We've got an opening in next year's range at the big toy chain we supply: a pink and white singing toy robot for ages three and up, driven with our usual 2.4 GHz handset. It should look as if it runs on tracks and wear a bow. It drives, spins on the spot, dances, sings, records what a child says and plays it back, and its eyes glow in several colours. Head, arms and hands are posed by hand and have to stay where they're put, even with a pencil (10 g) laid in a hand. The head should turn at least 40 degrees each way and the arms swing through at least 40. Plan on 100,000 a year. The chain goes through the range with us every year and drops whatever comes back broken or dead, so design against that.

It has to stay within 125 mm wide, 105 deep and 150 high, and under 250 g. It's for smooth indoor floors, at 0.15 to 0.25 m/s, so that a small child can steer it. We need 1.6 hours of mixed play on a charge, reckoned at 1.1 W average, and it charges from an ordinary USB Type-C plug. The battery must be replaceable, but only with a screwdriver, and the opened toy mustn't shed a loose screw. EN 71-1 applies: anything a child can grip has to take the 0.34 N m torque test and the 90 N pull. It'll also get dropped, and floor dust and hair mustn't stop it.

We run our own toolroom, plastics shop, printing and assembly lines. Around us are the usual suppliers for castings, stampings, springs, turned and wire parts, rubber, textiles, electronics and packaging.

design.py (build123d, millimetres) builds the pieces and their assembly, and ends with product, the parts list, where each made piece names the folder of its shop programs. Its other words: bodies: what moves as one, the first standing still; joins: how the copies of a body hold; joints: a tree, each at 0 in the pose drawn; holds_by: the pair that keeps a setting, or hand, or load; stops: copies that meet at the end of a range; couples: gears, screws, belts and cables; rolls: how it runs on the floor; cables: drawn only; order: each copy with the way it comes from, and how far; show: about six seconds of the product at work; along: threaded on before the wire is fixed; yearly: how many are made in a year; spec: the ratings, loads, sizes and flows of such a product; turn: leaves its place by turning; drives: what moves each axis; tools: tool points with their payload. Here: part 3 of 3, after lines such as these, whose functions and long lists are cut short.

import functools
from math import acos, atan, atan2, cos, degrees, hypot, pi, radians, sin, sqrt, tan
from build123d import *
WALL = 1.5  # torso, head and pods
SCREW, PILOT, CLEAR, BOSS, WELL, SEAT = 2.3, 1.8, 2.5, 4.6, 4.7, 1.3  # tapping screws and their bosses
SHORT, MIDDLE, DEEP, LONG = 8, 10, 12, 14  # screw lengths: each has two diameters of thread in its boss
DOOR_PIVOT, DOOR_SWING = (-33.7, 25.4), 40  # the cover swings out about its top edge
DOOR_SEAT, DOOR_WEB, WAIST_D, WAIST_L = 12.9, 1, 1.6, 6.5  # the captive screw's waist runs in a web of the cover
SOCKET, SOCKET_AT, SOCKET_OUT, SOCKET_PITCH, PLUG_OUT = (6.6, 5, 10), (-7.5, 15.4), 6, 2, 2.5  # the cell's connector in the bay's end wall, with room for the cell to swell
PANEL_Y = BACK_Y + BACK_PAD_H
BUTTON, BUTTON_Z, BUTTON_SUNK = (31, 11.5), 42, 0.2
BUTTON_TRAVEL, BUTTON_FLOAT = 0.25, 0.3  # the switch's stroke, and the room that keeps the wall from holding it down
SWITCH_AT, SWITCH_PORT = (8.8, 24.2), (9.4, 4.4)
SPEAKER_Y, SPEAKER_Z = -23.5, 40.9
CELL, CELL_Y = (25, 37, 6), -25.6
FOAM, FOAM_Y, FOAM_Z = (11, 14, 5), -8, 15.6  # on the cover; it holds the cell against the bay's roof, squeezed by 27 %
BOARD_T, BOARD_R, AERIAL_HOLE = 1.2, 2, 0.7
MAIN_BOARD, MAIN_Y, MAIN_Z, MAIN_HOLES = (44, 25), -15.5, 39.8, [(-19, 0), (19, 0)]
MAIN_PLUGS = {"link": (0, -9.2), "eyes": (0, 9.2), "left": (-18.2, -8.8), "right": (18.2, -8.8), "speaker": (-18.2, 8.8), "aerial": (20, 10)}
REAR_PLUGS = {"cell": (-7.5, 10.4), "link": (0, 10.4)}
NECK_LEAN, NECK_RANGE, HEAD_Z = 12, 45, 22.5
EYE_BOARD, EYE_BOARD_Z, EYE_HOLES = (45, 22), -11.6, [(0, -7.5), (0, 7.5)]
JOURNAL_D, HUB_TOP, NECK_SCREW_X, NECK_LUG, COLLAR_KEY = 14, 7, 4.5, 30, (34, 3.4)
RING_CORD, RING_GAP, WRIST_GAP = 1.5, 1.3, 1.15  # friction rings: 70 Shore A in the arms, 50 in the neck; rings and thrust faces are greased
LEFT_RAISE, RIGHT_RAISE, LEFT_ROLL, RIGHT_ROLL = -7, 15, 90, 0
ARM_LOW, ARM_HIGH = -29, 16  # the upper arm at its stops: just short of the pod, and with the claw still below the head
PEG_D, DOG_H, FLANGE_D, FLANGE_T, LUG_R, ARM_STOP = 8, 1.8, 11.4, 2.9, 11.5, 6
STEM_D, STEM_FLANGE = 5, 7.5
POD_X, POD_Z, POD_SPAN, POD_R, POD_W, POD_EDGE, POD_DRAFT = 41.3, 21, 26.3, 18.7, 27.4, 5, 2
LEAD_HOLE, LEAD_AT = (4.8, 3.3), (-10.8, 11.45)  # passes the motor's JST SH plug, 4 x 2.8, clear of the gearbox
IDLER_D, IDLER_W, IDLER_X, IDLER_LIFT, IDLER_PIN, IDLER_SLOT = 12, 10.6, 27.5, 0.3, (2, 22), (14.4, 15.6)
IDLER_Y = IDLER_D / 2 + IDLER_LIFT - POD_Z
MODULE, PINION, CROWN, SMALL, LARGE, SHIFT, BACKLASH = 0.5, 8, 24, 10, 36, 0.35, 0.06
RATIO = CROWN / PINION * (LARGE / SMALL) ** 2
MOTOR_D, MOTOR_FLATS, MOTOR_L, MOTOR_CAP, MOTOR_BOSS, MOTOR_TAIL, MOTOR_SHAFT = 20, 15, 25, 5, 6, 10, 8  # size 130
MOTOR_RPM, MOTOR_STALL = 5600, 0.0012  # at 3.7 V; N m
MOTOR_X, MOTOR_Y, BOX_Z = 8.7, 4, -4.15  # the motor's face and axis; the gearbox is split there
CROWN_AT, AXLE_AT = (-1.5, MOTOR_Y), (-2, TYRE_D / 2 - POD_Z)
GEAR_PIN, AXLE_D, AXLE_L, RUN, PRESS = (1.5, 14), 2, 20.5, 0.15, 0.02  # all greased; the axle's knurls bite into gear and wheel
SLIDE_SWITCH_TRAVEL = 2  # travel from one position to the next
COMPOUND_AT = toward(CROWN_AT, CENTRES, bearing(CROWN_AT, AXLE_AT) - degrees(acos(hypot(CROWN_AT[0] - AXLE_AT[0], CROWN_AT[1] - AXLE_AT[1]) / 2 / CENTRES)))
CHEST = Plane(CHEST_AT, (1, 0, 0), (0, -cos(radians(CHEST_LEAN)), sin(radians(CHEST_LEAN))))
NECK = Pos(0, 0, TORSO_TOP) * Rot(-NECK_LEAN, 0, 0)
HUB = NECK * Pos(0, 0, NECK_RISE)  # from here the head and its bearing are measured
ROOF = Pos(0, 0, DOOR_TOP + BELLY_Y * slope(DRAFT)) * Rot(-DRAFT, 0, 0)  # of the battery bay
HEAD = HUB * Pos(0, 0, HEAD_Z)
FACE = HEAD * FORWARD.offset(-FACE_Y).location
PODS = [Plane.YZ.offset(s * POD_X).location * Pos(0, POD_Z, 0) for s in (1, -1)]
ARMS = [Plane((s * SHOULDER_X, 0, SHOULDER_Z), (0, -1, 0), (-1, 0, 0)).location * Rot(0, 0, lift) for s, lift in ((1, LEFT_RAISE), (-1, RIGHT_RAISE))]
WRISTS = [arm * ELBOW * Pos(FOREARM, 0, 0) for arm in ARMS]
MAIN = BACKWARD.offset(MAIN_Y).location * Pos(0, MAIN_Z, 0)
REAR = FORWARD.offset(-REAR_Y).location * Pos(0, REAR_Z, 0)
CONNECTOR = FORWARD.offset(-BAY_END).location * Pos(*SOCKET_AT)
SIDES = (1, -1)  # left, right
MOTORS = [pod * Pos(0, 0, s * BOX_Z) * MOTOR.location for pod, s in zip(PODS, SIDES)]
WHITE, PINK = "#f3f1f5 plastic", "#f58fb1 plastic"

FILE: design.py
MOULDED = {
    **{name: ("ABS", WHITE) for name in ("Torso front", "Torso back", "Bottom cover", "Head top", "Head bottom", "Light cup", "Ear anchor", "Neck retainer", "Left pod inner", "Left pod outer",
                                         "Right pod inner", "Right pod outer", "Gearbox half A", "Gearbox half B", "Well ring")},
    **{name: ("ABS", PINK) for name in ("Chest frame", "Record button", "Switch slider", "Neck collar", "Face plate", "Headband", "Bow", "Ear cup", "Ear cap", "Left arm inner", "Left arm outer",
                                        "Right arm inner", "Right arm outer", "Claw", "Pod cover", "Pod ring")},
    **{name: ("acetal (POM)", WHITE) for name in ("Shoulder flange", "Drive wheel", "Idler", "Pinion", "Compound gear")},
    **{name: ("PA6", "#ece6d2 plastic") for name in ("Crown gear", "Output gear")},
    "Chest panel": ("ABS", "#d6cbd8 plastic"), "Tyre": ("TPE", "black rubber"),
    "Eye lens": ("PC", "#7fd2f7 plastic"),
}
MADE = {**MOULDED, **{name: ("FR4", "green") for name in ("Main board", "Rear board", "Eye board")}, "Drive axle": ("cold-heading steel C10C", "zinc steel")}
MOTOR_NAME = "small brushed DC motor 130, 3.7 V, 5600 rpm, knurled shaft 2 x 8"
SLIDE_NAME, TACT_NAME = "slide switch SPDT, 8.6 x 4.4, 2 mm travel, lever 2", "tactile switch 6 x 6 x 5, surface mount, 2.6 N"
SPEAKER_NAME, MIC_NAME = "small loudspeaker 28 x 5, 8 ohm, 0.5 W", "electret microphone capsule 6 x 5, pins, -42 dB"
BOUGHT = {
    "Motor": {"bought": MOTOR_NAME, "material": "steel", "finish": "zinc steel", "grams": 16.6},
    "Motor shaft": {"bought": MOTOR_NAME, "material": "steel", "finish": "steel", "grams": 0.3},
    "Motor capacitor": {"bought": "ceramic disc capacitor 100 nF 50 V", "material": "ceramic", "finish": "#c8762c plastic", "grams": 0.1},
    "Cell": {"bought": "rechargeable lithium pouch cell 602535, 3.7 V, 0.5 Ah, with protection board and PTC thermistor", "material": "cell in aluminium foil", "finish": "aluminium", "grams": 10.5},
    "Foam pad": {"bought": "self-adhesive foam pad {} x {} x {}".format(*FOAM), "material": "foam", "finish": "grey", "grams": 0.05},
    "Cell socket": {"bought": "2-pole wire socket with flange and leads, 2 mm pitch, 2 A", "material": "pa6", "finish": WHITE, "grams": 0.4},
    "Cell plug": {"bought": "2-pole plug JST PHR-2, 2 mm pitch, 2 A", "material": "pa6", "finish": WHITE, "grams": 0.15},
    "Cover screw": {"bought": f"captive pan head tapping screw {SCREW} x {DEEP}, waist {WAIST_D} x {WAIST_L}", "material": "steel", "finish": "zinc steel", "grams": 0.4,
                    "threads": [{"male": True, "d": SCREW, "pitch": -1, "from": [0, 0, -WAIST_L], "to": [0, 0, -DEEP]}]},
    "Speaker": {"bought": SPEAKER_NAME, "material": "zinc steel", "finish": "zinc steel", "grams": 5.2},
    "Speaker cone": {"bought": SPEAKER_NAME, "material": "paper or polyester film", "finish": "black", "grams": 0.16, "flexible": True},
    "Speaker gasket": {"bought": SPEAKER_NAME, "material": "grey board", "finish": "grey", "grams": 0.08},
    "Speaker terminals": {"bought": SPEAKER_NAME, "material": "epoxy board with solder pads", "finish": "green", "grams": 0.03},
    "Microphone": {"bought": MIC_NAME, "material": "aluminium", "finish": "aluminium", "grams": 0.25},
    "Microphone cloth": {"bought": MIC_NAME, "material": "polyester cloth", "finish": "black", "grams": 0.001},
    "Microphone back": {"bought": MIC_NAME, "material": "glass epoxy board", "finish": "green", "grams": 0.1},
    "Microphone pins": {"bought": MIC_NAME, "material": "tinned copper", "finish": "tin", "grams": 0.008},
    "Microphone sleeve": {"bought": "rubber sleeve for a 6 mm capsule", "material": "silicone", "finish": "black rubber", "grams": 0.15},
    "USB socket": {"bought": "USB Type-C receptacle, upright, 8.5 high, 6 pins, 5 V 3 A", "material": "stainless steel", "finish": "steel", "grams": 0.6},
    "Power switch": {"bought": SLIDE_NAME, "material": "zinc steel", "finish": "zinc steel", "grams": 0.37},
    "Power switch lever": {"bought": SLIDE_NAME, "material": "pom", "finish": "black plastic", "grams": 0.04},
    "Record switch": {"bought": TACT_NAME, "material": "pa6", "finish": "black plastic", "grams": 0.25},
    "Record switch plunger": {"bought": TACT_NAME, "material": "pom", "finish": "grey plastic", "grams": 0.03},
    "Neck friction ring": {"bought": f"ORING {JOURNAL_D}x{RING_CORD}"},
    "Shoulder friction ring": {"bought": f"ORING {PEG_D}x{RING_CORD}"},
    "Wrist friction ring": {"bought": f"ORING {STEM_D}x{RING_CORD}"},
    "Idler pin": {"bought": "ISO2338 {}x{}".format(*IDLER_PIN)},
    "Gear pin": {"bought": "ISO2338 {}x{}".format(*GEAR_PIN)},
    **{f"{use} screw": {"bought": f"TAPPING {SCREW}x{length}"} for length, uses in ((SHORT, ("Board", "Neck", "Head", "Pod")), (MIDDLE, ("Ear", "Gearbox")), (DEEP, ("Torso",)), (LONG, ("Arm",))) for use in uses},
}


def spot(place, x=0, y=0, z=0):
    return [round(v, 3) for v in (place * Pos(x, y, z)).position]


def heading(place, x=0, y=0, z=1):
    return [round(v, 5) for v in (place * Pos(x, y, z)).position - place.position]


def named(piece, *numbers):
    return [f"{piece}-{n}" for n in numbers]


def put(*copies, way, travel=30):
    return {"put": list(copies), "from": list(way), "travel": travel}


def wire(colour, *points, d=0.8):
    """A lead through points (body, position), each with the way that it runs there."""
    spots = [Vector(p) for _, p in points]
    ways = [((b - a).normalized() if b != a else Vector()) + ((c - b).normalized() if c != b else Vector()) for a, b, c in zip(spots[:1] + spots, spots, spots[1:] + spots[-1:])]
    return {"d": d, "finish": f"{colour} plastic", "through": [[body, list(p), [round(v, 3) for v in way.normalized()]] for (body, p), way in zip(points, ways)]}


def on_frame(*points):
    return [("frame", p) for p in points]


def plug(board, at, pole, poles):
    """Where a wire leaves a socket of 1 mm pitch, and a point above it."""
    return [spot(board, at[0] + pole - (poles - 1) / 2, at[1], BOARD_T + z) for z in (0.1, 5)]

def motor_leads(k):
    """From the board, with a loop for plugging, through the pod's wall, over the gearbox and round the end of the outer shell's rib."""
    pod, s, side = PODS[k], SIDES[k], ("left", "right")[k]
    end = MOTOR_X + MOTOR_L + 2.6
    upper = [(-8, 13.3, -8.6), (-1.5, 14.6, -7.6), (6, 15.8, -6.8), (10, 16, -5), (14.4, 15.6, -0.3), (19.4, 13, 4.6), (30, 11.4, 5), (35, 10.4, 4.3), (end + 0.2, MOTOR_Y + 7.2, 0), (end, MOTOR_Y + 6.9, BOX_Z)]
    lower = [(-9, 13.3, -7.4), (-1.5, 14.6, -6.2), (5, 15.8, -5.4), (8.5, 16, -3.8), (12, 15.6, 0), (17, 12.5, 4.8), (29, 8.8, 5), (32, 2.5, 5), (35, -1.6, 4.3), (end + 0.2, MOTOR_Y - 7.2, 0), (end, MOTOR_Y - 6.9, BOX_Z)]
    leads = []
    for pole, (colour, run) in enumerate((("red", upper), ("black", lower))):
        loop = [(s * (x - pole), y, z) for x, y, z in ((18.7, -3.5, 33), (18.7, 2, 38), (20, -1, 43), (22, -8, 39))]
        hole = [(LEAD_AT[0] + 0.5 - pole, LEAD_AT[1], z - POD_W / 2) for z in (-2, WALL + 0.5)]
        leads.append(wire(colour, *on_frame(*plug(MAIN, MAIN_PLUGS[side], (pole + k) % 2, 2), *loop, *(spot(pod, x, y, s * z) for x, y, z in hole + run))))
    return leads


def link_lead(pole, colour):
    """100 mm long, so that it is plugged with the back 50 mm off; it folds as the back closes."""
    folds = [(2 - pole, y, z) for y, z in ((3, 29.5), (14, 29.5), (17, 33), (13, 36.5), (-2, 36.5), (-6, 40.5), (-2, 46), (5, 53), (11, 53), (12.5, 47))]
    return wire(colour, *on_frame(*plug(MAIN, MAIN_PLUGS["link"], pole, 5), *folds, *plug(REAR, REAR_PLUGS["link"], 4 - pole, 5)[::-1]))


def cell_leads(pole, colour):
    """70 mm from the cell to its plug, which goes in while the cell is still outside; 75 mm from the socket to the rear board."""
    s = 2 * pole - 1
    x, z = SOCKET_AT[0] + s * SOCKET_PITCH / 2, SOCKET_AT[1]
    fold = [(across - s / 2, y, z) for across, y, z in ((5, CELL_Y, 22.4), (5, CELL_Y - 2.4, 21), (5.5, CELL_Y - 0.4, 18.2), (9, -16, 18.2), (9.5, -11, 16.5), (8.5, -15, 14.6))]
    bay_run = [*fold, (0, -20 + s / 2, 15.2), (-8 + s / 2, -16, 15.6), (x - 0.5, -3, z)]
    loop = [(SOCKET_AT[0] + s / 2, y, z) for y, z in ((18, 25), (13, 29.5), (-5, 29.5), (-9.5, 33.5), (-5, 38), (8, 42))]
    return [wire(colour, *on_frame(*bay_run, spot(CONNECTOR, s * SOCKET_PITCH / 2, 0, SOCKET_OUT + PLUG_OUT))),
            wire(colour, *on_frame(spot(CONNECTOR, s * SOCKET_PITCH / 2, 0, SOCKET_OUT - SOCKET[2]), (x, 18, z + 1.5), *loop, *plug(REAR, REAR_PLUGS["cell"], pole, 2)[::-1]))]


def eye_lead(pole, colour):
    y = pole - 1.5
    slack = [spot(HEAD, *p) for p in ((0, y, -9), (y, 8 + y, -1), (y, 4, 7), (y, -5, 2))]
    socket = [spot(FACE, y, 0, EYE_BOARD_Z - BOARD_T - z) for z in (5, 0.1)]
    return wire(colour, *on_frame(*plug(MAIN, MAIN_PLUGS["eyes"], pole, 4), spot(NECK, 0, y, -7), spot(HUB, 0, y, 8)), *(("head", p) for p in slack + socket), d=0.7)


def pod_steps(k):
    n, side, out = k + 1, ("Left", "Right")[k], (SIDES[k], 0, 0)
    base, lid = ("B", "A")[k], ("A", "B")[k]
    return [
        {"group": f"{side} motor", "steps": [{"put": [f"Motor-{n}", f"Motor shaft-{n}"]}, put(f"Pinion-{n}", way=(0, -1, 0), travel=10), put(f"Motor capacitor-{n}", way=(0, 1, 0), travel=10)]},
        {"group": f"{side} axle", "steps": [{"put": [f"Drive axle-{n}"]}, put(f"Output gear-{n}", way=(-SIDES[k], 0, 0))]},
        {"group": f"{side} wheel", "steps": [{"put": [f"Drive wheel-{n}"]}, put(f"Tyre-{n}", way=out, travel=10)]},
        {"group": f"{side} pod side", "steps": [{"put": [f"{side} pod outer-1"]}, put(f"Pod ring-{n}", way=out, travel=10)]},
        {"group": f"{side} pod", "steps": [
            {"put": [f"{side} pod inner-1"]}, put(f"Gearbox half {base}-{n}", way=out), put(*named("Gear pin", n, n + 2), way=out), put(f"Compound gear-{n}", way=out), put(f"Crown gear-{n}", way=out),
            put(f"@{side} axle", way=out), put(f"@{side} motor", way=out), put(f"Gearbox half {lid}-{n}", way=out), put(*named("Gearbox screw", n, n + 2), way=out), put(f"@{side} wheel", way=out),
            put(*named("Idler pin", n, n + 2), way=out), put(*named("Idler", n, n + 2), way=out), put(f"Pod cover-{n}", way=out), put(f"@{side} pod side", way=out),
            put(*named("Pod screw", n, n + 2, n + 4), way=(-SIDES[k], 0, 0))]},
    ]


def arm_steps(k):
    n, side, inward = k + 1, ("Left", "Right")[k], (-SIDES[k], 0, 0)
    return [
        {"group": f"{side} claw", "steps": [{"put": [f"Claw-{n}"]}, {"put": [f"Wrist friction ring-{n}"], "in_place": "opened"}]},  # the closed ring is stretched over the stem's flange
        {"group": f"{side} arm", "steps": [{"put": [f"{side} arm outer-1"]}, put(f"@{side} claw", way=inward), put(f"{side} arm inner-1", way=inward), put(f"Shoulder friction ring-{n}", way=inward),
                                           put(f"Shoulder flange-{n}", way=inward), put(f"Arm screw-{n}", way=inward)]},
    ]


def drive_joints(k):
    side, pod = ("left", "right")[k], PODS[k]
    turning = (("wheel", AXLE_AT), ("compound gear", COMPOUND_AT), ("crown gear", CROWN_AT), ("front idler", (-IDLER_X, IDLER_Y)), ("rear idler", (IDLER_X, IDLER_Y)))
    return [*({"name": f"{side} {name}", "type": "hinge", "on": "frame", "moves": f"{side} {name}", "at": spot(pod, *at), "axis": [1, 0, 0]} for name, at in turning),
            {"name": f"{side} rotor", "type": "hinge", "on": "frame", "moves": f"{side} rotor", "at": spot(MOTORS[k]), "axis": [0, 1, 0]}]


def arm_joints(k):
    n, side, lift = k + 1, ("left", "right")[k], (LEFT_RAISE, RIGHT_RAISE)[k]
    return [{"name": f"{side} shoulder", "type": "hinge", "on": "frame", "moves": f"{side} arm", "at": spot(ARMS[k]), "axis": [-1, 0, 0], "range": [ARM_LOW - lift, ARM_HIGH - lift],
             "holds_by": [f"Shoulder friction ring-{n}", "Torso front-1"]},
            {"name": f"{side} wrist", "type": "hinge", "on": f"{side} arm", "moves": f"{side} claw", "at": spot(WRISTS[k]), "axis": heading(WRISTS[k], 1, 0, 0),
             "holds_by": [f"Wrist friction ring-{n}", f"{side.title()} arm outer-1"]}]


BOTH = list(enumerate(("left", "right"), 1))
UPWARD, DOWNWARD, FACING, REARWARD = heading(NECK), heading(NECK, 0, 0, -1), heading(FACE), heading(FACE, 0, 0, -1)
AHEAD, ASTERN, BELOW = (0, -1, 0), (0, 1, 0), (0, 0, -1)
WHEEL_STALL = MOTOR_STALL * RATIO * 0.65  # three greased plastic stages pass about 65 %

product = {
    "name": "Remote-controlled singing toy robot",
    "yearly": 100000,
    "pieces": {**{name: {"folder": name.lower().replace(" ", "_"), "material": material, "finish": finish} for name, (material, finish) in MADE.items()}, **BOUGHT},
    "bodies": {
        "frame": ["Torso front-1"],
        "head": [*(f"{name}-1" for name in ("Head bottom", "Head top", "Face plate", "Light cup", "Eye board", "Headband", "Bow")), *named("Head screw", 1, 2, 3, 4), *named("Board screw", 5, 6),
                 *(copy for name in ("Eye lens", "Ear cup", "Ear cap", "Ear anchor", "Ear screw") for copy in named(name, 1, 2))],
        "record button": ["Record button-1", "Record switch plunger-1"],  # the button only lies on the plunger, and floats between it and the wall
        "power slider": ["Switch slider-1", "Power switch lever-1"],  # the slider sits over the lever with 0.2 of play
        **{f"{side} {body}": copies for n, side in BOTH for body, copies in (
            ("arm", [f"{side.title()} arm inner-1", f"{side.title()} arm outer-1", f"Shoulder flange-{n}", f"Shoulder friction ring-{n}", f"Arm screw-{n}"]),
            ("claw", [f"Claw-{n}", f"Wrist friction ring-{n}"]),
            ("wheel", [f"Drive axle-{n}", f"Output gear-{n}", f"Drive wheel-{n}", f"Tyre-{n}"]),
            ("compound gear", [f"Compound gear-{n}"]), ("crown gear", [f"Crown gear-{n}"]), ("rotor", [f"Motor shaft-{n}", f"Pinion-{n}"]),
            ("front idler", [f"Idler-{n}"]), ("rear idler", [f"Idler-{n + 2}"]))},
    },
    "joins": [
        *([f"{name}-1", "Torso front-1", "glue"] for name in ("Chest frame", "Speaker gasket", "Cell socket")), ["Bow-1", "Headband-1", "glue"],
        ["Foam pad-1", "Bottom cover-1", "glue"], ["Cell plug-1", "Cell socket-1", "press"],
        *([ring, "Torso back-1", "glue"] for ring in named("Well ring", 1, 2, 3, 4, 5, 6)),
        *([f"{name}-1", "Rear board-1", "solder"] for name in ("Power switch", "Record switch", "USB socket", "Microphone pins")), ["Microphone back-1", "Microphone pins-1", "solder"],
        ["Microphone sleeve-1", "Microphone-1", "press"],  # the sleeve is stretched on, and so are the tyres, over a bead
        *(join for n, side in BOTH for join in (
            [f"Pod ring-{n}", f"{side.title()} pod outer-1", "glue"], [f"{side.title()} arm inner-1", f"{side.title()} arm outer-1", "glue"], [f"Motor capacitor-{n}", f"Motor-{n}", "solder"],
            [f"Pinion-{n}", f"Motor shaft-{n}", "press"], [f"Output gear-{n}", f"Drive axle-{n}", "press"], [f"Drive wheel-{n}", f"Drive axle-{n}", "press"], [f"Tyre-{n}", f"Drive wheel-{n}", "press"])),
    ],
    "joints": [
        *drive_joints(0), *drive_joints(1), *arm_joints(0), *arm_joints(1),
        {"name": "neck", "type": "hinge", "on": "frame", "moves": "head", "at": spot(NECK), "axis": UPWARD, "range": [-NECK_RANGE, NECK_RANGE], "holds_by": ["Neck friction ring-1", "Head bottom-1"]},
        {"name": "record", "type": "slide", "on": "frame", "moves": "record button", "at": [0, PANEL_Y, BUTTON_Z], "axis": [0, -1, 0], "range": [0, BUTTON_TRAVEL]},
        {"name": "power", "type": "slide", "on": "frame", "moves": "power slider", "at": [SWITCH_AT[0], PANEL_Y, SWITCH_AT[1]], "axis": [1, 0, 0], "range": [0, SLIDE_SWITCH_TRAVEL]},
    ],
    "stops": [
        *({"joint": "neck", "at": s * NECK_RANGE, "between": ["Head bottom-1", "Neck retainer-1"]} for s in SIDES),
        *({"joint": f"{side} shoulder", "at": end - lift, "between": [f"Shoulder flange-{n}", half]}
          for (n, side), lift in zip(BOTH, (LEFT_RAISE, RIGHT_RAISE)) for end, half in ((ARM_LOW, "Torso back-1"), (ARM_HIGH, "Torso front-1"))),
    ],
    "couples": [couple for (n, side), s in zip(BOTH, SIDES) for couple in (
        {"follows": f"{side} compound gear", "drive": f"{side} wheel", "ratio": -LARGE / SMALL, "between": [f"Compound gear-{n}", f"Output gear-{n}"]},
        {"follows": f"{side} crown gear", "drive": f"{side} compound gear", "ratio": -LARGE / SMALL, "between": [f"Crown gear-{n}", f"Compound gear-{n}"]},
        {"follows": f"{side} rotor", "drive": f"{side} crown gear", "ratio": s * CROWN / PINION, "between": [f"Pinion-{n}", f"Crown gear-{n}"]})],
    "drives": [{"joint": f"{side} wheel", "by": [f"Motor-{n}", f"Motor shaft-{n}"], "rated": round(WHEEL_STALL / 3, 3), "peak": round(WHEEL_STALL, 3), "speed": round(MOTOR_RPM * 6 / RATIO)} for n, side in BOTH],
    "tools": [{"on": f"Claw-{n}", "at": spot(WRISTS[n - 1], 12), "payload_kg": 0.01} for n, _ in BOTH],
    "rolls": {"along": [0, -1, 0], "wheels": [wheel for n, side in BOTH for wheel in ([f"{side} wheel", f"Tyre-{n}"], [f"{side} front idler", f"Idler-{n}"], [f"{side} rear idler", f"Idler-{n + 2}"])]},
    # Rails: USB 5 V, 0.35 A -> charger on the rear board -> cell, 3.7 V 0.5 Ah, on its connector in the bay -> load switch, worked by the power slider -> VSW, 3.7 V, 0.9 A with both motors stalled
    # -> link lead -> main board; there 3.3 V, 0.1 A. Microphone and its amplifier: 3.0 V of their own, on the rear board.
    # On USB the load switch is held off and a diode feeds VSW, so the charger sees only the cell; the controller then keeps motors and speaker asleep, and lights the eyes red, or green when the cell is full.
    # Motors: one H-bridge each on VSW, 0.31 A stalled, by a red and a black lead through the pod's mount. Speaker: bridge amplifier on VSW, two yellow leads.
    # Eyes: a red, a green and a blue LED each, on 3.3 V, sunk by the controller through four leads in the neck. Microphone, record switch and state of charge: controller inputs, by the link lead. No brakes, encoders or stop button.
    "cables": [
        *motor_leads(0), *motor_leads(1), *cell_leads(0, "red"), *cell_leads(1, "black"),
        *(eye_lead(pole, colour) for pole, colour in enumerate(("white", "red", "green", "blue"))),
        *(link_lead(pole, colour) for pole, colour in enumerate(("red", "black", "white", "orange", "green"))),
        *(wire("yellow", *on_frame((s * 1.35, SPEAKER_Y + 3.9, SPEAKER_Z + 8.9), (4 + s, MAIN_Y - 2, 52.7), (8 + s, MAIN_Y + 0.6, 53.9), (13 + s / 2, MAIN_Y + 7.2 - s / 2, 51),
                                   *plug(MAIN, MAIN_PLUGS["speaker"], (1 + s) // 2, 2)[::-1])) for s in SIDES),
        wire("white", *on_frame(*plug(MAIN, MAIN_PLUGS["aerial"], 0, 1), (-19, MAIN_Y + 32, 48)), d=0.7),  # aerial, a quarter wave at 2.4 GHz, with a free end
    ],
    "order": [
        *pod_steps(0), *pod_steps(1), *arm_steps(0), *arm_steps(1),
        {"group": "face", "steps": [{"put": ["Face plate-1"]}, put(*named("Eye lens", 1, 2), way=REARWARD), put("Light cup-1", way=REARWARD), put("Eye board-1", way=REARWARD), put(*named("Board screw", 5, 6), way=REARWARD)]},
        {"group": "band", "steps": [{"put": ["Headband-1"]}, put("Bow-1", way=FACING)]},
        {"group": "head", "steps": [
            {"put": ["Head bottom-1"]}, put("Neck collar-1", way=DOWNWARD), put("Neck friction ring-1", way=UPWARD), put("Neck retainer-1", way=UPWARD), put(*named("Neck screw", 1, 2), way=UPWARD),
            put("@face", way=UPWARD, travel=45), put(*named("Ear anchor", 1, 2), way=UPWARD), put("Head top-1", way=UPWARD), put(*named("Head screw", 1, 2, 3, 4), way=DOWNWARD), put("@band", way=UPWARD),
            *(put(f"Ear {part}-{n}", way=(s, 0, 0)) for (n, _), s in zip(BOTH, SIDES) for part in ("cup", "cap", "screw"))]},
        {"group": "controls", "steps": [{"put": ["Rear board-1"]}, put("Power switch-1", "Power switch lever-1", way=ASTERN), put("Record switch-1", "Record switch plunger-1", way=ASTERN),
                                        put("USB socket-1", way=ASTERN), put(*(f"Microphone{part}-1" for part in ("", " cloth", " back", " pins")), way=ASTERN),
                                        put("Microphone sleeve-1", way=ASTERN)]},
        {"group": "back", "steps": [{"put": ["Torso back-1"]}, put("Record button-1", "Switch slider-1", way=AHEAD, travel=45), put("@controls", way=AHEAD, travel=45), put(*named("Board screw", 3, 4), way=AHEAD, travel=45)]},
        {"group": "cover", "steps": [{"put": ["Bottom cover-1"]}, put("Foam pad-1", way=(0, 0, 1))]},
        {"put": ["Torso front-1"]}, put("Cell socket-1", way=AHEAD, travel=55), put("Chest panel-1", way=heading(CHEST.location)), put("Chest frame-1", way=heading(CHEST.location)),
        put(*(f"Speaker{part}-1" for part in ("", " cone", " gasket", " terminals")), way=ASTERN, travel=45), put("Main board-1", way=ASTERN, travel=45),
        put(*named("Board screw", 1, 2), way=ASTERN), *({"put": [f"@{side} arm"], "path": [[0, 8, 0], [s * 30, 0, 0]]} for side, s in zip(("Left", "Right"), SIDES)), put("@head", way=ASTERN, travel=70),
        put("@Left pod", way=ASTERN, travel=70), put("@Right pod", way=ASTERN, travel=70), put("@back", way=ASTERN, travel=60), put(*named("Torso screw", 1, 2, 3, 4, 5, 6), way=ASTERN, travel=60),
        put(*named("Well ring", 1, 2, 3, 4, 5, 6), way=ASTERN),
        {"put": ["Cell plug-1"], "path": [[0, -6, 0], [0, 0, -20]]}, put("Cell-1", way=heading(ROOF, 0, -1, 0), travel=50),
        {**put("@cover", way=BELOW), "turn": {"at": [0, *DOOR_PIVOT], "axis": [-1, 0, 0], "angle": DOOR_SWING}}, put("Cover screw-1", way=BELOW),
    ],
    "show": [
        {"move": {"power": SLIDE_SWITCH_TRAVEL}, "seconds": 0.3}, {"light": True, "seconds": 0.3},
        {"move": {"roll": 120, "left shoulder": -20, "right shoulder": -42}, "seconds": 1.3},
        {"move": {"neck": 40, "left wrist": 90, "right wrist": -90}, "seconds": 0.8}, {"move": {"neck": -40}, "seconds": 0.9}, {"move": {"neck": 0, "left wrist": 0, "right wrist": 0}, "seconds": 0.6},
        {"move": {"roll": 0, "left shoulder": 21}, "seconds": 1.2}, {"move": {"left shoulder": 0, "right shoulder": 0}, "seconds": 0.7},
    ],
    "spec": {"size": [111, 90, 141], "grams": 220, "volts": 3.7, "watts": 1.1, "run_hours": 1.6,
             "loads": [{"joint": joint, "newton_metres": 0.34} for joint in ("neck", "left shoulder", "right shoulder")]  # the torque test of the toy standard EN 71-1
             + [{"on": "Left pod inner-1", "newtons": 90, "way": [1, 0, 0], "at": spot(PODS[0], -POD_SPAN - POD_R, 0, -1)}]},  # and its tension test, at a pod's nose
}
